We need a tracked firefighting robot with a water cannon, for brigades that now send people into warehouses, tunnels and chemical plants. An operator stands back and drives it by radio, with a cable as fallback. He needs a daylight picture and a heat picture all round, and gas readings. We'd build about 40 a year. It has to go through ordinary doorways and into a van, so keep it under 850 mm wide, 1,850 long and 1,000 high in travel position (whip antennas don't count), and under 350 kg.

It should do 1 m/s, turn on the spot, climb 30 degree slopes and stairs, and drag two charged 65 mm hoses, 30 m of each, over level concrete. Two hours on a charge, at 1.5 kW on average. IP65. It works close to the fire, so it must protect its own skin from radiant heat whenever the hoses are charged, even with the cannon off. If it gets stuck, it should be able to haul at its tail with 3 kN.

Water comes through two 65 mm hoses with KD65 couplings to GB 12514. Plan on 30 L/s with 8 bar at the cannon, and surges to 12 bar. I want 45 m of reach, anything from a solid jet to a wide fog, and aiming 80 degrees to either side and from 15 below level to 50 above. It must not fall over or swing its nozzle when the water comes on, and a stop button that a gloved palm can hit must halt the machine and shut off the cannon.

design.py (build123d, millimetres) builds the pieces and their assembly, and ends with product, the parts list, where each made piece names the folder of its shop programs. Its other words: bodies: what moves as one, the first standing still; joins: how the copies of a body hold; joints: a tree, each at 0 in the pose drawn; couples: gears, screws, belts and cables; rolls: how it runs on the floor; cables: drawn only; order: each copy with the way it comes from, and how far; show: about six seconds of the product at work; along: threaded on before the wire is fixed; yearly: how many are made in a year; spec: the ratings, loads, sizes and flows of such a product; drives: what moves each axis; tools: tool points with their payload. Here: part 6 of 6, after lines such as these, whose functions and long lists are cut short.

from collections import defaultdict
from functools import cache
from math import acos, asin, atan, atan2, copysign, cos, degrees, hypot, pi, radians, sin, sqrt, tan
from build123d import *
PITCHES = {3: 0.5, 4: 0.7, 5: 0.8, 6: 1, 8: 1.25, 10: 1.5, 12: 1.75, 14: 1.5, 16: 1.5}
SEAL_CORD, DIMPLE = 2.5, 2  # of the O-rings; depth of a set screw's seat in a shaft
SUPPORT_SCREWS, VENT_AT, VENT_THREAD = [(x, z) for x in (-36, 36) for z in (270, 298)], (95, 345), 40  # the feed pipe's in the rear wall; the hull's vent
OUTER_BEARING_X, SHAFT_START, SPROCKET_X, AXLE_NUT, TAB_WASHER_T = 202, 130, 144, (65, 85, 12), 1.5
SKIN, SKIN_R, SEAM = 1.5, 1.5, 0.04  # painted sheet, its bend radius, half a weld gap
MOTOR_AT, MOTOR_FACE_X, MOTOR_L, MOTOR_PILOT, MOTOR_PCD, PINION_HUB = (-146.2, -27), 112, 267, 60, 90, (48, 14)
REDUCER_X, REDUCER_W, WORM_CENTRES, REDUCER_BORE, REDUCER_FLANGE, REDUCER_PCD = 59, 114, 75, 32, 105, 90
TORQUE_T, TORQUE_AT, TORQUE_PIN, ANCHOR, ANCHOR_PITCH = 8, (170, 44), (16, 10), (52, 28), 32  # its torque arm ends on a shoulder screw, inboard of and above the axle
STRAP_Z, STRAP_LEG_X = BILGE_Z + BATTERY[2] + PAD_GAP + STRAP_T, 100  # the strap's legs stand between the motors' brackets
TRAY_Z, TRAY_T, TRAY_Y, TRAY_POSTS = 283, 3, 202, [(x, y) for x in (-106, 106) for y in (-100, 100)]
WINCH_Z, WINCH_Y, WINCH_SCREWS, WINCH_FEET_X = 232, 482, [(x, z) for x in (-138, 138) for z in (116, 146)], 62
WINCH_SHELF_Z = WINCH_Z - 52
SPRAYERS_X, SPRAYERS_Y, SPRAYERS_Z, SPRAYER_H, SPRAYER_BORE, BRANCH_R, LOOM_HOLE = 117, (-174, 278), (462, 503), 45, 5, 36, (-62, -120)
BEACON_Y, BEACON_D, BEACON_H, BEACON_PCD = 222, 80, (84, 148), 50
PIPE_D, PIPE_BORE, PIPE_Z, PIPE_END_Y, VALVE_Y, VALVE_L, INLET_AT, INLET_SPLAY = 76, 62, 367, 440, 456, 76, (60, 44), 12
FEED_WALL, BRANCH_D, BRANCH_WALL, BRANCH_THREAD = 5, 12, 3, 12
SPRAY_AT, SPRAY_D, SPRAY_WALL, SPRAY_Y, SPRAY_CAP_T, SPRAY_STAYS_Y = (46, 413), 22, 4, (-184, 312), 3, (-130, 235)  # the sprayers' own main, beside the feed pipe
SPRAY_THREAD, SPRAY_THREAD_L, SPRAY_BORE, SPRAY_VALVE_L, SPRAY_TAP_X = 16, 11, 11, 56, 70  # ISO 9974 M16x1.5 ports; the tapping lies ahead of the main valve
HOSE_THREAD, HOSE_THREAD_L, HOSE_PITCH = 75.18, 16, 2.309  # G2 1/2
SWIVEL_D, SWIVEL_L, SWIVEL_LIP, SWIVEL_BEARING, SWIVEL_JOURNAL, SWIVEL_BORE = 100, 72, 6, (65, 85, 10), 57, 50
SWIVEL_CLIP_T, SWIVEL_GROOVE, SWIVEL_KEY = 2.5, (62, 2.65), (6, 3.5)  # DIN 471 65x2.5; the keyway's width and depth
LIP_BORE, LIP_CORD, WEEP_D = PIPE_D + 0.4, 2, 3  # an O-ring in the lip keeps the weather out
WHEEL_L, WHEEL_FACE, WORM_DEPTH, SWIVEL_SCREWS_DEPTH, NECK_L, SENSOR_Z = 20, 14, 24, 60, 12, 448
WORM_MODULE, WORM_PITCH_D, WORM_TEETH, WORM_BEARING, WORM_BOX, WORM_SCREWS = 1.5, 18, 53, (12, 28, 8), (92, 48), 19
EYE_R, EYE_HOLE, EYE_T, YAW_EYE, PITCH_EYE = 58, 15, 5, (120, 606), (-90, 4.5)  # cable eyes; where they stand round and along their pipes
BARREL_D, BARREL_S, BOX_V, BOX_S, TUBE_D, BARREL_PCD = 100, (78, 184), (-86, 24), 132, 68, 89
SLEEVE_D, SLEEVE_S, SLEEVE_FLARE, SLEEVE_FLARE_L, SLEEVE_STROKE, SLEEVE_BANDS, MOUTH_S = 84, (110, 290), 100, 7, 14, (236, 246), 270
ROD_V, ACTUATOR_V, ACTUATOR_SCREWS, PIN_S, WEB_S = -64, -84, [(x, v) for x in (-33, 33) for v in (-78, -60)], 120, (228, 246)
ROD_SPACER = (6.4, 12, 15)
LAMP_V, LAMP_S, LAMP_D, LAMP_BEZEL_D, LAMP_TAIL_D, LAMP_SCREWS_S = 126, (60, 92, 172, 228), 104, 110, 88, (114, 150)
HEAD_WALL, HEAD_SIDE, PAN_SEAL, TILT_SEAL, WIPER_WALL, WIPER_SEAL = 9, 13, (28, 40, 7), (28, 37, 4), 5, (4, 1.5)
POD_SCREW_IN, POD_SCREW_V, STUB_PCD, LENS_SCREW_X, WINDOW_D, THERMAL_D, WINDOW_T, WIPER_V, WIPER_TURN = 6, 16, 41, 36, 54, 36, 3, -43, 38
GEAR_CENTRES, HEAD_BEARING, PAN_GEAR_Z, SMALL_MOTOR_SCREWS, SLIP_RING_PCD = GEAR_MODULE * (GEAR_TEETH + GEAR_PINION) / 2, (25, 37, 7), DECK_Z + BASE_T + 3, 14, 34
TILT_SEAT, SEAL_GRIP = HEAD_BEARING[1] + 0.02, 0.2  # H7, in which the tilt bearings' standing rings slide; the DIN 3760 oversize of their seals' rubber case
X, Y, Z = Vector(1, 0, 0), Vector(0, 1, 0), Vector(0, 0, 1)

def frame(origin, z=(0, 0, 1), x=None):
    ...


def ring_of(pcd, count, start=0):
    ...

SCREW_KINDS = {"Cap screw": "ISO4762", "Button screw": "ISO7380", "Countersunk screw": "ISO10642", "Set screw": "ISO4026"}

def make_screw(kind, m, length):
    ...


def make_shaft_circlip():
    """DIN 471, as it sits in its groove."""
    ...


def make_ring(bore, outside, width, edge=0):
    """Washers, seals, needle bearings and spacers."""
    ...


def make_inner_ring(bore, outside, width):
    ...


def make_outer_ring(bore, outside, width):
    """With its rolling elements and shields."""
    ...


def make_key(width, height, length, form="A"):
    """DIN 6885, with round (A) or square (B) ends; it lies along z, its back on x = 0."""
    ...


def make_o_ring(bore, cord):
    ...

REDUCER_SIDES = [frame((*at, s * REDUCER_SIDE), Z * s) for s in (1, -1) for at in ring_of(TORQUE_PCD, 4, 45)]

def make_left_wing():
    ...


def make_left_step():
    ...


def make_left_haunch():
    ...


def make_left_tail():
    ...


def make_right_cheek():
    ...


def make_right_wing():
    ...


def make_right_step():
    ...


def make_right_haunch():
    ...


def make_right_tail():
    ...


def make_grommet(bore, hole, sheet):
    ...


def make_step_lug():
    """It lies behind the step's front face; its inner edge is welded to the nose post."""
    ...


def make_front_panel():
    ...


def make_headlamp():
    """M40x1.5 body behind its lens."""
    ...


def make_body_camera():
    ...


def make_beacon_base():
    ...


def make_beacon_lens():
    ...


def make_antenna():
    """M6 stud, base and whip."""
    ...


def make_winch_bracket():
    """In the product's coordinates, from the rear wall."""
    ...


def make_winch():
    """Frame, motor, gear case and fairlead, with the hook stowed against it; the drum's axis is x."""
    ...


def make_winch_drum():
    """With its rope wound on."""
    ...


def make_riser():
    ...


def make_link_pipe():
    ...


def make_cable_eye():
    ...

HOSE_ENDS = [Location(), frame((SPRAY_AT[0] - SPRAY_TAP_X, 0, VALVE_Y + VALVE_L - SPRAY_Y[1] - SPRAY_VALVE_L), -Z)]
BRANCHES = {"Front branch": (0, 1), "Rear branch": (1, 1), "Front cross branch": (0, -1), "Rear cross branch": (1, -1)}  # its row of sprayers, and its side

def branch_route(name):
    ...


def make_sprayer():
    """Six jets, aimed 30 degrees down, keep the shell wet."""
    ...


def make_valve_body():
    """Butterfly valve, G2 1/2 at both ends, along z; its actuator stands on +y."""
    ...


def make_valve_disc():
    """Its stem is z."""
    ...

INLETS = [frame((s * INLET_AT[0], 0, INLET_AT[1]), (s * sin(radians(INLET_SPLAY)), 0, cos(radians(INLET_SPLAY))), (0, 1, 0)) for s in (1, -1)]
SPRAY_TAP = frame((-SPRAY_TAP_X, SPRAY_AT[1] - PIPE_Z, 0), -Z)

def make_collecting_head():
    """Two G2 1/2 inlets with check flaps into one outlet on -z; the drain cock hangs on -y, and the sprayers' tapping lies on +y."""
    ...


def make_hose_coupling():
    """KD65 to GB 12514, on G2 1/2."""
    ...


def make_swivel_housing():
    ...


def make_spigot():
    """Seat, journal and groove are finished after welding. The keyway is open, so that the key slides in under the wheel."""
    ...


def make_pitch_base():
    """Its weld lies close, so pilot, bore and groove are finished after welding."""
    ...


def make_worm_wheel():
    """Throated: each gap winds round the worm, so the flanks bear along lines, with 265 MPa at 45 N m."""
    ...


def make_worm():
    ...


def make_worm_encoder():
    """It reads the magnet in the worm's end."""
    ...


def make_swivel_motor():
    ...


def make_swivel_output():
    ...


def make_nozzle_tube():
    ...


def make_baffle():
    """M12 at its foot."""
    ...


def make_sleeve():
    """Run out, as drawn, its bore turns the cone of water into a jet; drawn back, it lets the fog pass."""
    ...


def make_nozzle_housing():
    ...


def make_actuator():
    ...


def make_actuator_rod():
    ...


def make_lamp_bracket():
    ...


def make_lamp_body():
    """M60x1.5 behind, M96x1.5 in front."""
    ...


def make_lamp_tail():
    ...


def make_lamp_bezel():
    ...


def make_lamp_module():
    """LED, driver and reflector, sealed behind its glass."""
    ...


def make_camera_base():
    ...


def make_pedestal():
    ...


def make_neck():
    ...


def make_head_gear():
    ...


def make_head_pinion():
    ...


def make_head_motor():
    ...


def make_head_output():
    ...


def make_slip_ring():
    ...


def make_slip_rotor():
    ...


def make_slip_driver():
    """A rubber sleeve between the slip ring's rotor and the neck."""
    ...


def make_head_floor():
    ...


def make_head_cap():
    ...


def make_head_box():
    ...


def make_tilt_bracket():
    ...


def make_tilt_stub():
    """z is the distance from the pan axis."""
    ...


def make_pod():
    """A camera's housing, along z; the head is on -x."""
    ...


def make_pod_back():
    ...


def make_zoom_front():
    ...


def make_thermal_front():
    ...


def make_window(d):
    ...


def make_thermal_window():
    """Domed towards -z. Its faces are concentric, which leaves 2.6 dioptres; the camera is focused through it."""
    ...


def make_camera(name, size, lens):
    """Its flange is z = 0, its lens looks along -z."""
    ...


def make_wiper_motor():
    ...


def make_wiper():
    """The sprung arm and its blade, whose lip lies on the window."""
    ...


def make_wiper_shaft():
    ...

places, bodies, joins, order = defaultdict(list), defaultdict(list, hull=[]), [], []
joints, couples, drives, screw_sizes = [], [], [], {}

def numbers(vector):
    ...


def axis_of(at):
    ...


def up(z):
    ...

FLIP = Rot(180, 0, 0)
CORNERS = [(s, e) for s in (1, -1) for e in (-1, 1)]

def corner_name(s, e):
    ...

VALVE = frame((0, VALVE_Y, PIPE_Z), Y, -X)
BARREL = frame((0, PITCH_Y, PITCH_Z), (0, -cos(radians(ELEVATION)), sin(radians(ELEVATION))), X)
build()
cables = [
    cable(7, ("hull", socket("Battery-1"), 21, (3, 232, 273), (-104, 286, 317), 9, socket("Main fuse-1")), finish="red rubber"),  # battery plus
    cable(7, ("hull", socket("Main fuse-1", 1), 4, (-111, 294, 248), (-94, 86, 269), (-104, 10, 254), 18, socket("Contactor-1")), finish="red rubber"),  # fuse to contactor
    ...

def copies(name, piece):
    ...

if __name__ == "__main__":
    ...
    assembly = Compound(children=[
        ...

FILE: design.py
        *copies("Step lug", make_step_lug()),  # Step lug
        *copies("Left haunch", make_left_haunch()),  # Left haunch
        *copies("Left tail", make_left_tail()),  # Left tail
        *copies("Right cheek", make_right_cheek()),  # Right cheek
        *copies("Right haunch", make_right_haunch()),  # Right haunch
        *copies("Right tail", make_right_tail()),  # Right tail
        *copies("Beacon base", make_beacon_base()),  # Beacon base
        *copies("Beacon lens", make_beacon_lens()),  # Beacon lens
        *copies("Grommet", make_grommet(22, 28, SKIN)),  # Grommet
        *copies("Tail grommet", make_grommet(5.4, 9, SKIN)),  # Tail grommet
        *copies("Left wing", make_left_wing()),  # Left wing
        *copies("Left step", make_left_step()),  # Left step
        *copies("Right wing", make_right_wing()),  # Right wing
        *copies("Right step", make_right_step()),  # Right step
        *copies("Sprayer", make_sprayer()),  # Sprayer
        *copies("Antenna", make_antenna()),  # Antenna
        *copies("Body camera", make_body_camera()),  # Body camera
        *copies("Front panel", make_front_panel()),  # Front panel
        *copies("Headlamp", make_headlamp()),  # Headlamp
        *copies("Headlamp nut", make_ring(40, 47, 5, 0.5)),  # Headlamp nut
        *copies("Winch bracket", make_winch_bracket()),  # Winch bracket
        *copies("Winch", make_winch()),  # Winch
        *copies("Winch drum", make_winch_drum()),  # Winch drum
        *copies("Valve", make_valve_body()),  # Valve
        *copies("Valve disc", make_valve_disc()),  # Valve disc
        *copies("Collecting head", make_collecting_head()),  # Collecting head
        *copies("Hose coupling", make_hose_coupling()),  # Hose coupling
        *copies("Spigot", make_spigot()),  # Spigot
        *copies("Riser", make_riser()),  # Riser
        *copies("Cable eye", make_cable_eye()),  # Cable eye
        *copies("Link pipe", make_link_pipe()),  # Link pipe
        *copies("Pitch base", make_pitch_base()),  # Pitch base
        *copies("Eye grommet", make_grommet(12, EYE_HOLE, EYE_T)),  # Eye grommet
        *copies("Swivel housing", make_swivel_housing()),  # Swivel housing
        *copies("Weather seal", make_o_ring(PIPE_D - 0.5, LIP_CORD)),  # Weather seal
        *copies("Swivel bearing outer ring", make_outer_ring(*SWIVEL_BEARING)),  # Swivel bearing outer ring
        *copies("Swivel bearing inner ring", make_inner_ring(*SWIVEL_BEARING)),  # Swivel bearing inner ring
        *copies("Swivel key", make_key(SWIVEL_KEY[0], SWIVEL_KEY[0], WHEEL_L - 2, "B")),  # Swivel key
        *copies("Worm wheel", make_worm_wheel()),  # Worm wheel
        *copies("Swivel circlip", make_shaft_circlip()),  # Swivel circlip
        *copies("Worm", make_worm()),  # Worm
        *copies("Worm bearing outer ring", make_outer_ring(*WORM_BEARING)),  # Worm bearing outer ring
        *copies("Worm bearing inner ring", make_inner_ring(*WORM_BEARING)),  # Worm bearing inner ring
        *copies("Encoder magnet", make_ring(0, 6, 2.5)),  # Encoder magnet
        *copies("Worm encoder", make_worm_encoder()),  # Worm encoder
        *copies("Swivel motor", make_swivel_motor()),  # Swivel motor
        *copies("Swivel motor shaft", make_swivel_output()),  # Swivel motor shaft
        *copies("Nozzle tube", make_nozzle_tube()),  # Nozzle tube
        *copies("Nozzle housing", make_nozzle_housing()),  # Nozzle housing
        *copies("Sleeve seal", make_o_ring(TUBE_D - 4.5, SEAL_CORD)),  # Sleeve seal
        *copies("Baffle", make_baffle()),  # Baffle
        *copies("Sleeve", make_sleeve()),  # Sleeve
        *copies("Rod spacer", make_ring(*ROD_SPACER)),  # Rod spacer
        *copies("Sleeve actuator", make_actuator()),  # Sleeve actuator
        *copies("Actuator rod", make_actuator_rod()),  # Actuator rod
        *copies("Lamp body", make_lamp_body()),  # Lamp body
        *copies("Lamp tail", make_lamp_tail()),  # Lamp tail
        *copies("Lamp grommet", make_grommet(4.4, 7, 6)),  # Lamp grommet
        *copies("Lamp module", make_lamp_module()),  # Lamp module
        *copies("Lamp bezel", make_lamp_bezel()),  # Lamp bezel
        *copies("Lamp bracket", make_lamp_bracket()),  # Lamp bracket
        *copies("Neck", make_neck()),  # Neck
        *copies("Head floor", make_head_floor()),  # Head floor
        *copies("Tilt bracket", make_tilt_bracket()),  # Tilt bracket
        *copies("Head grommet", make_grommet(9, 12.5, 3)),  # Head grommet
        *copies("Head motor", make_head_motor()),  # Head motor
        *copies("Head motor shaft", make_head_output()),  # Head motor shaft
        *copies("Head pinion", make_head_pinion()),  # Head pinion
        *copies("Head box", make_head_box()),  # Head box
        *copies("Head bearing outer ring", make_outer_ring(*HEAD_BEARING)),  # Head bearing outer ring
        *copies("Head bearing inner ring", make_inner_ring(*HEAD_BEARING)),  # Head bearing inner ring

        *copies("Tilt seal", make_ring(TILT_SEAL[0], TILT_SEAL[1] + SEAL_GRIP, TILT_SEAL[2], 0.3)),  # Tilt seal
        *copies("Head gear", make_head_gear()),  # Head gear
        *copies("Wire bush", make_ring(9, 13.1, 6, 0.5)),  # Wire bush
        *copies("Camera housing", make_pod()),  # Camera housing
        *copies("Tilt stub", make_tilt_stub()),  # Tilt stub
        *copies("Thermal front", make_thermal_front()),  # Thermal front
        *copies("Thermal window", make_thermal_window()),  # Thermal window
        *copies("Thermal camera", make_camera("Thermal camera", (44, 44, 50), 34)),  # Thermal camera
        *copies("Housing back", make_pod_back()),  # Housing back
        *copies("Zoom front", make_zoom_front()),  # Zoom front
        *copies("Zoom window", make_window(WINDOW_D)),  # Zoom window
        *copies("Zoom camera", make_camera("Zoom camera", (52, 54, 90), 50)),  # Zoom camera
        *copies("Wiper seal", make_o_ring(*WIPER_SEAL)),  # Wiper seal
        *copies("Wiper motor", make_wiper_motor()),  # Wiper motor
        *copies("Wiper shaft", make_wiper_shaft()),  # Wiper shaft
        *copies("Wiper", make_wiper()),  # Wiper
        *copies("Head cap", make_head_cap()),  # Head cap
        *copies("Pedestal", make_pedestal()),  # Pedestal
        *copies("Pan seal", make_ring(*PAN_SEAL, 0.5)),  # Pan seal
        *copies("Camera base", make_camera_base()),  # Camera base
        *copies("Slip ring", make_slip_ring()),  # Slip ring
        *copies("Slip ring rotor", make_slip_rotor()),  # Slip ring rotor
        *copies("Slip ring sleeve", make_slip_driver()),  # Slip ring sleeve
        *copies("Button screw M3x8", make_screw("Button screw", 3, 8)),  # Button screw M3x8
        *copies("Button screw M4x10", make_screw("Button screw", 4, 10)),  # Button screw M4x10
        *copies("Button screw M4x16", make_screw("Button screw", 4, 16)),  # Button screw M4x16
        *copies("Button screw M5x8", make_screw("Button screw", 5, 8)),  # Button screw M5x8
        *copies("Button screw M5x10", make_screw("Button screw", 5, 10)),  # Button screw M5x10
        *copies("Button screw M5x14", make_screw("Button screw", 5, 14)),  # Button screw M5x14
        *copies("Button screw M5x16", make_screw("Button screw", 5, 16)),  # Button screw M5x16
        *copies("Button screw M5x20", make_screw("Button screw", 5, 20)),  # Button screw M5x20
        *copies("Button screw M5x40", make_screw("Button screw", 5, 40)),  # Button screw M5x40
        *copies("Button screw M5x55", make_screw("Button screw", 5, 55)),  # Button screw M5x55
        *copies("Button screw M6x12", make_screw("Button screw", 6, 12)),  # Button screw M6x12
        *copies("Cap screw M3x10", make_screw("Cap screw", 3, 10)),  # Cap screw M3x10
        *copies("Cap screw M4x8", make_screw("Cap screw", 4, 8)),  # Cap screw M4x8
        *copies("Cap screw M4x10", make_screw("Cap screw", 4, 10)),  # Cap screw M4x10
        *copies("Cap screw M4x12", make_screw("Cap screw", 4, 12)),  # Cap screw M4x12
        *copies("Cap screw M4x16", make_screw("Cap screw", 4, 16)),  # Cap screw M4x16
        *copies("Cap screw M5x10", make_screw("Cap screw", 5, 10)),  # Cap screw M5x10
        *copies("Cap screw M5x14", make_screw("Cap screw", 5, 14)),  # Cap screw M5x14
        *copies("Cap screw M5x20", make_screw("Cap screw", 5, 20)),  # Cap screw M5x20
        *copies("Cap screw M6x18", make_screw("Cap screw", 6, 18)),  # Cap screw M6x18
        *copies("Cap screw M6x35", make_screw("Cap screw", 6, 35)),  # Cap screw M6x35
        *copies("Cap screw M8x20", make_screw("Cap screw", 8, 20)),  # Cap screw M8x20
        *copies("Cap screw M8x25", make_screw("Cap screw", 8, 25)),  # Cap screw M8x25
        *copies("Cap screw M8x30", make_screw("Cap screw", 8, 30)),  # Cap screw M8x30
        *copies("Cap screw M8x60", make_screw("Cap screw", 8, 60)),  # Cap screw M8x60
        *copies("Cap screw M8x75", make_screw("Cap screw", 8, 75)),  # Cap screw M8x75
        *copies("Cap screw M10x30", make_screw("Cap screw", 10, 30)),  # Cap screw M10x30
        *copies("Countersunk screw M4x8", make_screw("Countersunk screw", 4, 8)),  # Countersunk screw M4x8
        *copies("Countersunk screw M5x14", make_screw("Countersunk screw", 5, 14)),  # Countersunk screw M5x14
        *copies("Countersunk screw M5x18", make_screw("Countersunk screw", 5, 18)),  # Countersunk screw M5x18
        *copies("Countersunk screw M8x20", make_screw("Countersunk screw", 8, 20)),  # Countersunk screw M8x20
        *copies("Countersunk screw M8x25", make_screw("Countersunk screw", 8, 25)),  # Countersunk screw M8x25
        *copies("Sealing screw M4x8", make_screw("Sealing screw", 4, 8)),  # Sealing screw M4x8
        *copies("Sealing screw M4x12", make_screw("Sealing screw", 4, 12)),  # Sealing screw M4x12
        *copies("Sealing screw M6x14", make_screw("Sealing screw", 6, 14)),  # Sealing screw M6x14
        *copies("Sealing screw M6x25", make_screw("Sealing screw", 6, 25)),  # Sealing screw M6x25
        *copies("Sealing screw M8x16", make_screw("Sealing screw", 8, 16)),  # Sealing screw M8x16
        *copies("Sealing screw M8x18", make_screw("Sealing screw", 8, 18)),  # Sealing screw M8x18
        *copies("Sealing screw M8x20", make_screw("Sealing screw", 8, 20)),  # Sealing screw M8x20
        *copies("Sealing screw M8x25", make_screw("Sealing screw", 8, 25)),  # Sealing screw M8x25
        *copies("Sealing screw M8x30", make_screw("Sealing screw", 8, 30)),  # Sealing screw M8x30
        *copies("Set screw M3x5", make_screw("Set screw", 3, 5)),  # Set screw M3x5
        *copies("Set screw M5x8", make_screw("Set screw", 5, 8)),  # Set screw M5x8
        *copies("Set screw M6x25", make_screw("Set screw", 6, 25)),  # Set screw M6x25
        *copies("Set screw M6x30", make_screw("Set screw", 6, 30)),  # Set screw M6x30
        *copies("Set screw M8x10", make_screw("Set screw", 8, 10)),  # Set screw M8x10
    ])

RED, GREY, DARK, HEAD, BLACK, RUBBER = "#e3262d paint", "#4a4b4e paint", "#38393b paint", "#515256 paint", "black paint", "#343436 rubber"
BRIGHT, ANODISED = "stainless steel", "aluminium"
TRAVEL_MOTOR = "brushless geared motor 48 V 1500 W, planetary 25:1, spline shaft ISO 14 6x26x32, with brake, encoder, tail pilot and fixed 6 mm2 phase lead to the driver's plug"
FLIPPER_MOTOR = "brushless geared motor 48 V 400 W, planetary 20:1, with brake and encoder"
REDUCER = "shaft-mounted double-enveloping worm reducer, centres 75, 60:1, 450 N m rated, 900 peak, hollow output 32, with slip clutch and absolute encoder"
SWIVEL_MOTOR = "IP67 planetary geared motor 24 V 60 W, 216 rpm, 1.8 N m, with encoder"
ACTUATOR = "IP66 linear actuator 24 V 15 W, 300 N, 14 stroke, with limit switches"
HEAD_MOTOR = "IP65 planetary geared motor 24 V 10 W, 22 rpm, 2 N m, with brake and multi-turn absolute encoder, RS-485"
WIPER_MOTOR = "oscillating wiper motor 24 V 1 W with park switch"
WINCH = "4 kN winch with 48 V 600 W motor, reversing relay, brake, rope, fairlead and hook"
BUTTERFLY = "butterfly valve G2 1/2, 16 bar, with 24 V 20 W actuator"
BALL_VALVE = "IP67 stainless ball valve DN10, 16 bar, M16x1.5, with 12 V 5 W actuator, RS-485"
SLIP_RING = "capsule slip ring, 10 ways of 2 A and two Ethernet channels, on three leads"
BEACON = "LED beacon with sounder, 24 V 6 W"


def thread(male, d, pitch, start, end):
    return {"male": male, "d": d, "pitch": pitch, "from": [0, 0, start], "to": [0, 0, end]}


def tapped(d, depth, mouths, pitch=None):
    return [{"male": False, "d": d, "pitch": pitch or PITCHES[d], "from": numbers(at.position), "to": numbers((at * up(-depth)).position)} for at in mouths]


def branch_thread(name):
    radius, _, lead, tail = branch_route(name)
    return {"male": True, "d": BRANCH_D, "pitch": 1.75, "from": [lead + radius, radius + tail - BRANCH_THREAD, 0], "to": [lead + radius, radius + tail, 0]}


def made(folder, material, finish, **more):
    return {"folder": folder, "material": material, "finish": finish, **more}


def bought(name, finish, grams=None, **more):
    return {"bought": name, "finish": finish, **({"grams": grams} if grams else {}), **more}


def bought_screw(kind, m, length):
    if kind in SCREW_KINDS:
        return bought(f"{SCREW_KINDS[kind]} M{m}x{length}", BRIGHT)
    return bought(f"flanged button screw M{m}x{length}, A4-80, precoated to seal and lock under its head and on its thread", BRIGHT, threads=[thread(True, m, PITCHES[m], 0, -length)])


FLIPPERS = [f"{corner_name(*corner)} flipper" for corner in CORNERS]
WATER_IN = numbers((VALVE * up(VALVE_L) * INLETS[0] * up(20)).position)
product = {
    "name": "Tracked firefighting robot",
    "yearly": 40,
    "pieces": {
        "Floor": made("floor", "aluminium 5052-H32", GREY),
        "Side plate": made("side_plate", "aluminium 5052-H32", GREY),
        "Rear wall": made("rear_wall", "aluminium 5052-H32", GREY),
        "Front wall": made("front_wall", "aluminium 5052-H32", GREY),
        "Mount block": made("mount_block", "aluminium 6061-T6", GREY),
        "Skirt post": made("skirt_post", "aluminium 6061-T6", GREY),
        "Roller pad": made("roller_pad", "aluminium 6061-T6", GREY),
        "Jack lug": made("jack_lug", "aluminium 6061-T6", GREY),
        "Upper panel post": made("upper_panel_post", "aluminium 6061-T6", GREY),
        "Lower panel post": made("lower_panel_post", "aluminium 6061-T6", GREY),
        "Axle housing": made("axle_housing", "aluminium 6061-T6", ANODISED),
        "Axle bearing outer ring": bought("tapered roller bearing 32013, 65x100x23", "steel", 330),
        "Axle bearing inner ring": bought("tapered roller bearing 32013, 65x100x23", "steel", 300),
        "Axle seal": bought("radial shaft seal DIN 3760 75x100x10 NBR", "black rubber", 55, material="rubber NBR"),
        "Wheel shaft": made("wheel_shaft", "alloy steel 42CrMo4", "steel"),
        "Needle bearing": bought("drawn-cup needle bearing HK4020", "steel", 39),
        "Shaft seal": bought("sealing ring G 40x47x4 NBR", "black rubber", 5, material="rubber NBR"),
        "Wheel dowel": bought("ISO2338 8x60", BRIGHT),
        "Cartridge seal": bought("O-ring 140x2.5 NBR", "black rubber", 3, material="rubber NBR"),
        "Axle spacer": made("axle_spacer", "steel C45", "blackened steel"),
        "Tab washer": bought("tab washer DIN 5406 MB13", "steel", 29),
        "Axle nut": bought("lock nut DIN 981 KM13, M65x2", "steel", 200, threads=[thread(False, 65, 2, 0, AXLE_NUT[2])]),
        "Wheel sprocket": made("wheel_sprocket", "steel C45", "blackened steel"),
        "Battery": bought("lithium-ion battery 48 V 65 Ah, 200 A, 350 A peak, with protection board, thermistor, M8 studs and fused charging plug", "#2b4a7a plastic", 19500),
        "Battery strap": made("battery_strap", "mild steel S235", "zinc steel"),
        "Clinch nut M6": bought("CLINCH M6", "zinc steel"),
        "Clinch nut M5": bought("CLINCH M5", "zinc steel"),
        "Clinch nut M4": bought("CLINCH M4", "zinc steel"),
        "Battery pad": made("battery_pad", "foam", "black foam"),
        "Contactor": bought("sealed DC contactor 250 A with precharge, M8 studs, 24 V coil", BLACK, 400),
        "Main fuse": bought("IP67 panel service disconnect with gasket and M8 studs, its pull-out plug with 58 V fuses of 200 A and 15 A", "black plastic", 220),
        "Tray post": bought("hexagon spacer M5x65 male-female", "brass", 45, threads=[thread(True, 5, 0.8, 0, -6), thread(False, 5, 0.8, TRAY_Z - STRAP_Z, TRAY_Z - STRAP_Z - 12)]),
        "Travel motor": bought(TRAVEL_MOTOR, BLACK, 10900, threads=tapped(8, 16, [Pos(*p) for p in ring_of(MOTOR_PCD, 4, 45)])),
        "Travel motor shaft": bought(TRAVEL_MOTOR, "steel", 320),
        "Motor bracket": made("motor_bracket", "mild steel S235", "zinc steel"),
        "Motor sprocket": made("motor_sprocket", "steel C45", "blackened steel"),
        "Floor washer": bought("stainless sealing washer 8.4x24x2 with bonded face", BRIGHT, 6),
        "Chain": bought("roller chain ISO 606 10B-1, 40 links with connecting link", "blackened steel", 600),
        "Travel driver": bought("CAN servo driver 48 V 40 A, 100 A peak, with brake output", BLACK, 550),
        "Flipper driver": bought("CAN servo driver 48 V 12 A, 30 A peak, with brake output and selectable bus termination", BLACK, 300),
        "Charging socket": bought("charging socket 22 mm IP67, 58 V 20 A, with cap", "black plastic", 50, threads=[thread(True, 22, 1, 0, -20)]),
        "Switch nut": bought("ring nut M22x1", "brass", 10, threads=[thread(False, 22, 1, 0, 5)]),
        "Stop button": bought("emergency stop switch 22 mm IP67, two NC contacts", "red plastic", 70, threads=[thread(True, 22, 1, 0, -20)]),
        "Key switch": bought("key switch 22 mm IP67, 48 V 16 A", "black plastic", 60, threads=[thread(True, 22, 1, 0, -20)]),
        "Tether socket": bought("screw-locked socket 22 mm IP67 with cap, for the Ethernet tether", "black plastic", 50, threads=[thread(True, 22, 1, 0, -20)]),
        "Gland": bought("GLAND M16", "black plastic"),
        "Reducer case": bought(REDUCER, "#3a5f8a paint", 4600, threads=tapped(8, 14, REDUCER_SIDES) + tapped(6, 12, [frame((REDUCER_FLANGE, WORM_CENTRES + a, b), X) for a, b in ring_of(REDUCER_PCD, 4, 45)])),
        "Reducer wheel": bought(REDUCER, "bronze", 3400),
        "Reducer worm": bought(REDUCER, "steel", 700),
        "Torque arm": made("torque_arm", "structural steel S355", "zinc steel"),
        "Torque anchor": made("torque_anchor", "aluminium 6061-T6", "aluminium"),
        "Shoulder screw": bought("shoulder screw ISO 7379 16x10, M12, 12.9", "blackened steel", 66, threads=[thread(True, 12, 1.75, -TORQUE_PIN[1], -TORQUE_PIN[1] - 18)]),
        "Flipper motor": bought(FLIPPER_MOTOR, BLACK, 2900),
        "Flipper motor shaft": bought(FLIPPER_MOTOR, "steel", 80),
        "Roller axle": made("roller_axle", "alloy steel 42CrMo4", "zinc steel"),
        "Lock nut M12": bought("ISO7040 M12", BRIGHT),
        "Roller": made("roller", "aluminium 6061-T6", ANODISED),
        "Roller bearing outer ring": bought("stainless ball bearing 6002-2RS, 15x32x9", "steel", 20),
        "Roller bearing inner ring": bought("stainless ball bearing 6002-2RS, 15x32x9", "steel", 10),
        "Roller washer": bought("washer DIN 9021 M6 A2", BRIGHT, 3),
        "Roller seal": bought("radial shaft seal 20x32x5 NBR with dust lip", "black rubber", 4, material="rubber NBR"),
        "Roller cap": bought("sealing end cap 32x7 NBR", "black rubber", 6, material="rubber NBR"),
        "Main track": bought("endless corded rubber track belt 96 wide, 116 teeth of pitch 20", RUBBER, 4100, material="rubber CR"),
        "Wheel ring": made("wheel_ring", "aluminium 6061-T6", DARK),
        "Wheel post": made("wheel_post", "aluminium 6061-T6", DARK),
        "Drive disc": made("drive_disc", "aluminium 6061-T6", DARK),
        "Skirt": made("skirt", "steel DC01", GREY),
        "Disc spacer": made("disc_spacer", "aluminium 6061-T6", ANODISED),
        "Thrust washer": bought("bronze thrust washer 40x60x2", "bronze", 27, material="phosphor bronze"),
        "Shaft collar": made("shaft_collar", "steel C45", "blackened steel"),
        "Collar pin": bought("spring pin ISO 8752 6x60", "blackened steel", 8),
        "Flipper shaft": made("flipper_shaft", "alloy steel 42CrMo4", "steel"),
        "Flipper key": bought("key DIN 6885 A 10x8x80", "steel"),
        "Arm": made("arm", "aluminium 6061-T6", DARK),
        "Arm hub": made("arm_hub", "steel C45", "zinc steel"),
        "Track guide": made("track_guide", "acetal (POM)", "black plastic"),
        "Tip carrier": made("tip_carrier", "aluminium 6061-T6", DARK),
        "Tip bearing outer ring": bought("stainless ball bearing 6204-2RS, 20x47x14", "steel", 72),
        "Tip bearing inner ring": bought("stainless ball bearing 6204-2RS, 20x47x14", "steel", 34),
        "Circlip": bought("stainless circlip DIN 472 47x1.75", BRIGHT, 6, material="stainless spring steel 301", flexible=True),
        "Tip axle": made("tip_axle", "stainless steel 304", BRIGHT),
        "Tip disc": made("tip_disc", "aluminium 6061-T6", DARK),
        "Tip cap": made("tip_cap", "stainless steel 304", BRIGHT),
        "Cover spacer": made("cover_spacer", "aluminium 6061-T6", "aluminium"),
        "Inner cover": made("inner_cover", "steel DC01", GREY),
        "Cover post": made("cover_post", "aluminium 6061-T6", "aluminium"),
        "Flipper track": bought("endless corded rubber track belt 80 wide, 78 teeth of pitch 20", RUBBER, 2200, material="rubber CR"),
        "Inner hub spacer": made("inner_hub_spacer", "stainless steel 304", BRIGHT),
        "Outer disc": made("outer_disc", "aluminium 6061-T6", DARK),
        "Disc bearing outer ring": bought("stainless double-row ball bearing 3005-2RS, 25x47x16", "steel", 70),
        "Disc bearing inner ring": bought("stainless double-row ball bearing 3005-2RS, 25x47x16", "steel", 40),
        "Outer hub spacer": bought("stainless spacer ring 25x32x3", BRIGHT, 7),
        "Hub cap": made("hub_cap", "stainless steel 304", BRIGHT),
        "Outer cover": made("outer_cover", "steel DC01", GREY),
        "Tray": made("tray", "aluminium 5052-H32", "aluminium"),
        "Clinch stud": bought("STUD M4x10", "zinc steel"),
        "24 V converter": bought("DC converter 48 V to 24 V 25 A", "aluminium", 380),
        "12 V converter": bought("DC converter 48 V to 12 V 10 A", "aluminium", 350),
        "Bus bar": bought("three-pole covered distribution block 250 A with M8 studs and branch fuses", BLACK, 220),
        "Nut M4": bought("ISO4032 M4", BRIGHT),
        "Board spacer": bought("nylon spacer 3.2x6x5", "white plastic", 0.2, material="PA6"),
        "Control board": made("control_board", "FR4", "green"),
        "Lid gasket": made("lid_gasket", "rubber EPDM", "black rubber"),
        "Mount spacer": bought("stainless spacer ring 8.4x14x2", BRIGHT, 1.5),
        "Lid": made("lid", "aluminium 5052-H32", GREY),
        "Hatch gasket": made("hatch_gasket", "rubber CR", "black rubber"),
        "Hatch": made("hatch", "aluminium 5052-H32", GREY),
        "Nose post": made("nose_post", "aluminium 6061-T6", GREY),
        "Deck post": made("deck_post", "aluminium 6061-T6", GREY),
        "Tail lug": made("tail_lug", "aluminium 5052-H32", GREY),
        "Wing rib": made("wing_rib", "aluminium 5052-H32", GREY),
        "Camera post": made("camera_post", "aluminium 6061-T6", "aluminium"),
        "Vent": bought("IP68 breather with burst membrane for battery housings, M40x1.5, opens at 0.1 bar", "black plastic", 30, threads=[thread(True, VENT_THREAD, 1.5, 0, -12)]),
        "Vent nut": bought("ring nut M40x1.5", "aluminium", 7, threads=[thread(False, VENT_THREAD, 1.5, 0, 5)]),
        "Junction box": bought("IP67 distribution box with 18 M12 outlets on self-resetting electronic fuses of up to 4 A, a 6-pin M23 inlet of 20 A and three 19-pin M23 sockets of 8 A a pin", "grey plastic", 720),
        "Computer": bought("fanless IP67 computer with Ethernet switch and video encoder, 12 V 25 W", BLACK, 1100),
        "Radio": bought("IP67 video and control radio with three antenna ports, 12 V 15 W", BLACK, 400),
        "Gas detector": bought("gas sensor for O2, CO, CO2 and H2S, RS-485, 12 V 2 W", "grey plastic", 220),
        "Monitor bracket": made("monitor_bracket", "structural steel S355", GREY),
        "Yaw base": made("yaw_base", "aluminium 6061-T6", RED),
        "Tight elbow": made("tight_elbow", "aluminium A356", RED),
        "Feed pipe": made("feed_pipe", "aluminium 6061-T6", RED),
        "Pipe support": made("pipe_support", "aluminium 6061-T6", RED),
        "Pipe nipple": made("pipe_nipple", "aluminium 6061-T6", RED),
        "Spray stay": made("spray_stay", "aluminium 5052-H32", RED),
        "Spray pipe": made("spray_pipe", "aluminium 6061-T6", RED, threads=tapped(SPRAY_THREAD, SPRAY_THREAD_L + 3, [up(SPRAY_Y[1] - SPRAY_Y[0])])),
        "Spray cap": made("spray_cap", "aluminium 5052-H32", RED),
        **{name: made(name.lower().replace(" ", "_"), "aluminium 5052-H32", RED, threads=[branch_thread(name)]) for name in BRANCHES},
        "Spray valve": bought(BALL_VALVE, BRIGHT, 330, threads=[thread(True, SPRAY_THREAD, 1.5, 0, -SPRAY_THREAD_L), *tapped(SPRAY_THREAD, SPRAY_THREAD_L + 2, [up(SPRAY_VALVE_L)])]),
        "Spray ball": bought(BALL_VALVE, BRIGHT, 20),
        "Spray hose": bought("stainless-braided EPDM hose DN10, 20 bar, with crimped swivel nipples M16x1.5", BRIGHT, 90, material="rubber EPDM",
                             threads=[end | {"male": True} for end in tapped(SPRAY_THREAD, SPRAY_THREAD_L, HOSE_ENDS)]),
        "Swivel seal": bought("ORING 56.5x2.5", "black rubber", material="rubber EPDM"),
        "Pressure sensor": bought("IP67 pressure transmitter 16 bar, M14x1.5 with seal, RS-485, 12 V 0.5 W", BRIGHT, 80, threads=[thread(True, 14, 1.5, 0, -12)]),
        "Lock nut M8": bought("ISO7040 M8", BRIGHT),
        "Antenna bridge": made("antenna_bridge", "mild steel S235", GREY),
        "Deck": made("deck", "steel DC01", RED),
        "Left flank": made("left_flank", "steel DC01", RED),
        "Right flank": made("right_flank", "steel DC01", RED),
        "Nose": made("nose", "steel DC01", RED),
        "Left cheek": made("left_cheek", "steel DC01", RED),
        "Step lug": made("step_lug", "aluminium 5052-H32", GREY),
        "Left haunch": made("left_haunch", "steel DC01", RED),
        "Left tail": made("left_tail", "steel DC01", RED),
        "Right cheek": made("right_cheek", "steel DC01", RED),
        "Right haunch": made("right_haunch", "steel DC01", RED),
        "Right tail": made("right_tail", "steel DC01", RED),
        "Beacon base": bought(BEACON, "aluminium", 420, threads=tapped(4, 10, [Pos(*p) * FLIP for p in ring_of(BEACON_PCD, 3, 90)])),
        "Beacon lens": bought(BEACON, "#c4121a plastic", 90, material="PC"),
        "Grommet": bought("rubber grommet 22x28x1.5", "black rubber", 4, material="rubber EPDM"),
        "Tail grommet": bought("rubber grommet 5x9x1.5", "black rubber", 0.5, material="rubber EPDM"),
        "Left wing": made("left_wing", "steel DC01", RED),
        "Left step": made("left_step", "steel DC01", RED),
        "Right wing": made("right_wing", "steel DC01", RED),
        "Right step": made("right_step", "steel DC01", RED),
        "Sprayer": made("sprayer", "stainless steel 304", BRIGHT, threads=[thread(False, BRANCH_D, 1.75, 0, BRANCH_THREAD + 2)]),
        "Antenna": bought("whip antenna with M6 stud", "dark grey paint", 60, threads=[thread(True, 6, 1, 0, -8)]),
        "Body camera": bought("IP68 wide-angle camera, 12 V 2 W", BLACK, 70),
        "Front panel": made("front_panel", "steel DC01", GREY),
        "Headlamp": bought("IP68 LED lamp 24 V 9 W, M40x1.5", "dark grey glass", 80, threads=[thread(True, 40, 1.5, 0, -14)]),
        "Headlamp nut": bought("ring nut M40x1.5", "aluminium", 7, threads=[thread(False, 40, 1.5, 0, 5)]),
        "Winch bracket": made("winch_bracket", "mild steel S235", GREY),
        "Winch": bought(WINCH, BLACK, 5200, threads=tapped(8, 14, [Pos(x, y, WINCH_SHELF_Z - WINCH_Z) * FLIP for x in (-WINCH_FEET_X, WINCH_FEET_X) for y in (-26, 26)])),
        "Winch drum": bought(WINCH, "steel", 1500),
        "Valve": bought(BUTTERFLY, BRIGHT, 2900, threads=[thread(False, HOSE_THREAD, HOSE_PITCH, 0, HOSE_THREAD_L + 1), thread(False, HOSE_THREAD, HOSE_PITCH, VALVE_L, VALVE_L - HOSE_THREAD_L - 1)]),
        "Valve disc": bought(BUTTERFLY, BRIGHT, 200),
        "Collecting head": bought("two-way collecting head with check flaps, drain cock and M16x1.5 tapping, G2 1/2, 16 bar", RED, 1300,
                                  threads=[thread(True, HOSE_THREAD, HOSE_PITCH, 0, -HOSE_THREAD_L), *tapped(HOSE_THREAD, 13, INLETS, HOSE_PITCH), *tapped(SPRAY_THREAD, SPRAY_THREAD_L + 2, [SPRAY_TAP])]),
        "Hose coupling": bought("fire hose coupling KD65 with G2 1/2 male thread, 16 bar", "aluminium", 450, threads=[thread(True, HOSE_THREAD, HOSE_PITCH, 0, -12)]),
        "Spigot": made("spigot", "aluminium 6061-T6", RED),
        "Riser": made("riser", "aluminium A356", RED),
        "Cable eye": made("cable_eye", "aluminium 5052-H32", RED),
        "Link pipe": made("link_pipe", "aluminium 6061-T6", RED),
        "Pitch base": made("pitch_base", "aluminium 6061-T6", RED),
        "Eye grommet": bought("rubber grommet 12x15x5", "black rubber", 1, material="rubber EPDM"),
        "Swivel housing": made("swivel_housing", "aluminium 6061-T6", RED),
        "Weather seal": bought("ORING 75.5x2", "black rubber", material="rubber NBR"),
        "Swivel bearing outer ring": bought("stainless ball bearing 6813-2RS, 65x85x10", "steel", 80),
        "Swivel bearing inner ring": bought("stainless ball bearing 6813-2RS, 65x85x10", "steel", 50),
        "Swivel key": bought("stainless key DIN 6885 B 6x6x18", BRIGHT),
        "Worm wheel": bought("throated worm wheel, module 1.5, 53 teeth, CuSn12, bore 65 with keyway", "bronze", 270, material="phosphor bronze"),
        "Swivel circlip": bought("stainless circlip DIN 471 65x2.5", BRIGHT, 18, material="stainless spring steel 301", flexible=True),
        "Worm": made("worm", "stainless steel 304", BRIGHT),
        "Worm bearing outer ring": bought("stainless ball bearing 6001-2RS, 12x28x8", "steel", 14),
        "Worm bearing inner ring": bought("stainless ball bearing 6001-2RS, 12x28x8", "steel", 7),
        "Encoder magnet": bought("diametric magnet 6x2.5", "steel", 0.5),
        "Worm encoder": bought("IP67 contactless multi-turn absolute encoder, RS-485, 24 V 1 W", RED, 130),
        "Swivel motor": bought(SWIVEL_MOTOR, RED, 620),
        "Swivel motor shaft": bought(SWIVEL_MOTOR, "steel", 9),
        "Nozzle tube": made("nozzle_tube", "aluminium 6061-T6", RED, inside="black paint", threads=[thread(False, 12, 1.75, WEB_S[1], WEB_S[0])]),
        "Nozzle housing": made("nozzle_housing", "aluminium 6061-T6", RED),
        "Sleeve seal": bought("ORING 63.5x2.5", "black rubber", material="rubber EPDM"),
        "Baffle": made("baffle", "stainless steel 304", BRIGHT, threads=[thread(True, 12, 1.75, WEB_S[1] - 3, WEB_S[0])]),
        "Sleeve": made("sleeve", "aluminium 6061-T6", ANODISED, inside="black paint"),
        "Rod spacer": bought("stainless spacer 6.4x12x15", BRIGHT, 10),
        "Sleeve actuator": bought(ACTUATOR, RED, 650),
        "Actuator rod": bought(ACTUATOR, BRIGHT, 60),
        "Lamp body": made("lamp_body", "aluminium 6061-T6", ANODISED, threads=[thread(False, 60, 1.5, LAMP_S[1] + 3, LAMP_S[1] + 12), thread(True, 96, 1.5, LAMP_S[2] + 3, LAMP_S[2] + 12)]),
        "Lamp tail": made("lamp_tail", "aluminium 6061-T6", DARK, threads=[thread(True, 60, 1.5, LAMP_S[1] + 3, LAMP_S[1] + 11)]),
        "Lamp grommet": bought("rubber grommet 4x7x6", "black rubber", 0.5, material="rubber EPDM"),
        "Lamp module": bought("sealed-beam LED module 24 V 30 W", "#4a4c50 glass", 380),
        "Lamp bezel": made("lamp_bezel", "aluminium 6061-T6", DARK, threads=[thread(False, 96, 1.5, LAMP_S[2], LAMP_S[2] + 13)]),
        "Lamp bracket": made("lamp_bracket", "mild steel S235", RED),
        "Neck": made("neck", "aluminium 6061-T6", HEAD),
        "Head floor": made("head_floor", "aluminium 6061-T6", HEAD),
        "Tilt bracket": made("tilt_bracket", "aluminium 5052-H32", "aluminium"),
        "Head grommet": bought("rubber grommet 9x12.5x3", "black rubber", 1, material="rubber EPDM"),
        "Head motor": bought(HEAD_MOTOR, "steel", 230, threads=tapped(3, 7, [Pos(s * SMALL_MOTOR_SCREWS, 0) for s in (1, -1)])),
        "Head motor shaft": bought(HEAD_MOTOR, "steel", 10),
        "Head pinion": made("head_pinion", "stainless steel 304", BRIGHT),
        "Head box": made("head_box", "aluminium 6063-T6", HEAD),
        "Head bearing outer ring": bought("stainless ball bearing 6805-2RS, 25x37x7", "steel", 14),
        "Head bearing inner ring": bought("stainless ball bearing 6805-2RS, 25x37x7", "steel", 8),
        "Tilt seal": bought("radial shaft seal 28x37x4 FKM", "black rubber", 3, material="rubber FKM"),
        "Head gear": made("head_gear", "brass C360", "brass"),
        "Wire bush": bought("silicone bush 9x13x6", "black rubber", 0.5, material="silicone"),
        "Camera housing": made("camera_housing", "aluminium 6063-T6", ANODISED),
        "Tilt stub": made("tilt_stub", "stainless steel 304", BRIGHT),
        "Thermal front": made("thermal_front", "aluminium 6061-T6", HEAD),
        "Thermal window": bought("concentric germanium dome window 42, wall 2, coated for 8 to 14 um", "#55585c glass", 19, material="glass"),
        "Thermal camera": bought("thermal camera core 640x512, Ethernet, 12 V 3 W", BLACK, 140),
        "Housing back": made("housing_back", "aluminium 6061-T6", HEAD),
        "Zoom front": made("zoom_front", "aluminium 6061-T6", HEAD),
        "Zoom window": bought("toughened glass disc 60x3", "#22252a glass", 21, material="glass"),
        "Zoom camera": bought("30x zoom block camera, Ethernet, 12 V 5 W", BLACK, 290),
        "Wiper seal": bought("ORING 4x1.5", "black rubber", material="rubber EPDM"),
        "Wiper motor": bought(WIPER_MOTOR, "steel", 35),
        "Wiper shaft": bought(WIPER_MOTOR, "steel", 2),
        "Wiper": bought("wiper arm with blade, 80 long", "black plastic", 8),
        "Head cap": made("head_cap", "aluminium 6061-T6", HEAD),
        "Pedestal": made("pedestal", "aluminium 6061-T6", HEAD),
        "Pan seal": bought("radial shaft seal DIN 3760 AS 28x40x7 FKM", "black rubber", 7, material="rubber FKM"),
        "Camera base": made("camera_base", "aluminium 6061-T6", HEAD),
        "Slip ring": bought(SLIP_RING, "black plastic", 35),
        "Slip ring rotor": bought(SLIP_RING, "black plastic", 8),
        "Slip ring sleeve": bought("silicone sleeve 7.8x12.7x8", "black rubber", 1, material="silicone"),
        **{name: bought_screw(*size) for name, size in screw_sizes.items()}},
    "bodies": dict(bodies),
    "joins": joins,
    "joints": sorted(joints, key=lambda joint: ("hull", *FLIPPERS, "yaw", "pitch", "pan", "tilt").index(joint["on"])),
    "couples": couples,
    "drives": drives,
    "rolls": {"along": [0, -1, 0], "wheels": [["left rear wheel", "Drive disc-2"], ["right front wheel", "Drive disc-3"]]},
    "tools": [{"on": "Baffle-1", "at": numbers((BARREL * up(SLEEVE_S[1])).position), "payload_kg": 3}],  # the water in the barrel
    "cables": cables,
    "order": order,
    "show": [
        {"move": {"roll": 500, **{name: 50 for name in FLIPPERS}, "pan": 60, "spray valve": 90}, "seconds": 1.6},
        {"move": {**{name: -10 for name in FLIPPERS}, "pan": -45, "tilt": -20, "wiper": 70}, "seconds": 1.3},
        {"move": {"yaw": -45, "pitch": -35, "valve": 90, "wiper": 0}, "seconds": 1.2},
        {"light": True, "seconds": 0.3},
        {"move": {"yaw": 50, "pitch": 10, "sleeve": -SLEEVE_STROKE, "pan": 40, "tilt": 10}, "seconds": 1.8}],
    "spec": {"grams": 300000, "volts": 48, "ip": 65, "run_hours": 2, "watts": 1500,
             "loads": [{"on": "Baffle-1", "newtons": 1200, "way": numbers(-axis_of(BARREL)), "at": numbers((BARREL * up(SLEEVE_S[1])).position)}, {"in": "Feed pipe-1", "bar": 12}],
             "flows": [{"of": "water", "bar": 8, "in": WATER_IN, "out": numbers((BARREL * Pos(19, 0, WEB_S[1] + 10)).position), "open": {"valve": 90}, "shut": {"valve": 0}, "bore": 14},
                       {"of": "water", "bar": 8, "in": WATER_IN, "out": [SPRAYERS_X, SPRAYERS_Y[1], SPRAYERS_Z[1] + 25], "open": {"spray valve": 90}, "shut": {"spray valve": 0}, "bore": 4}]},
}
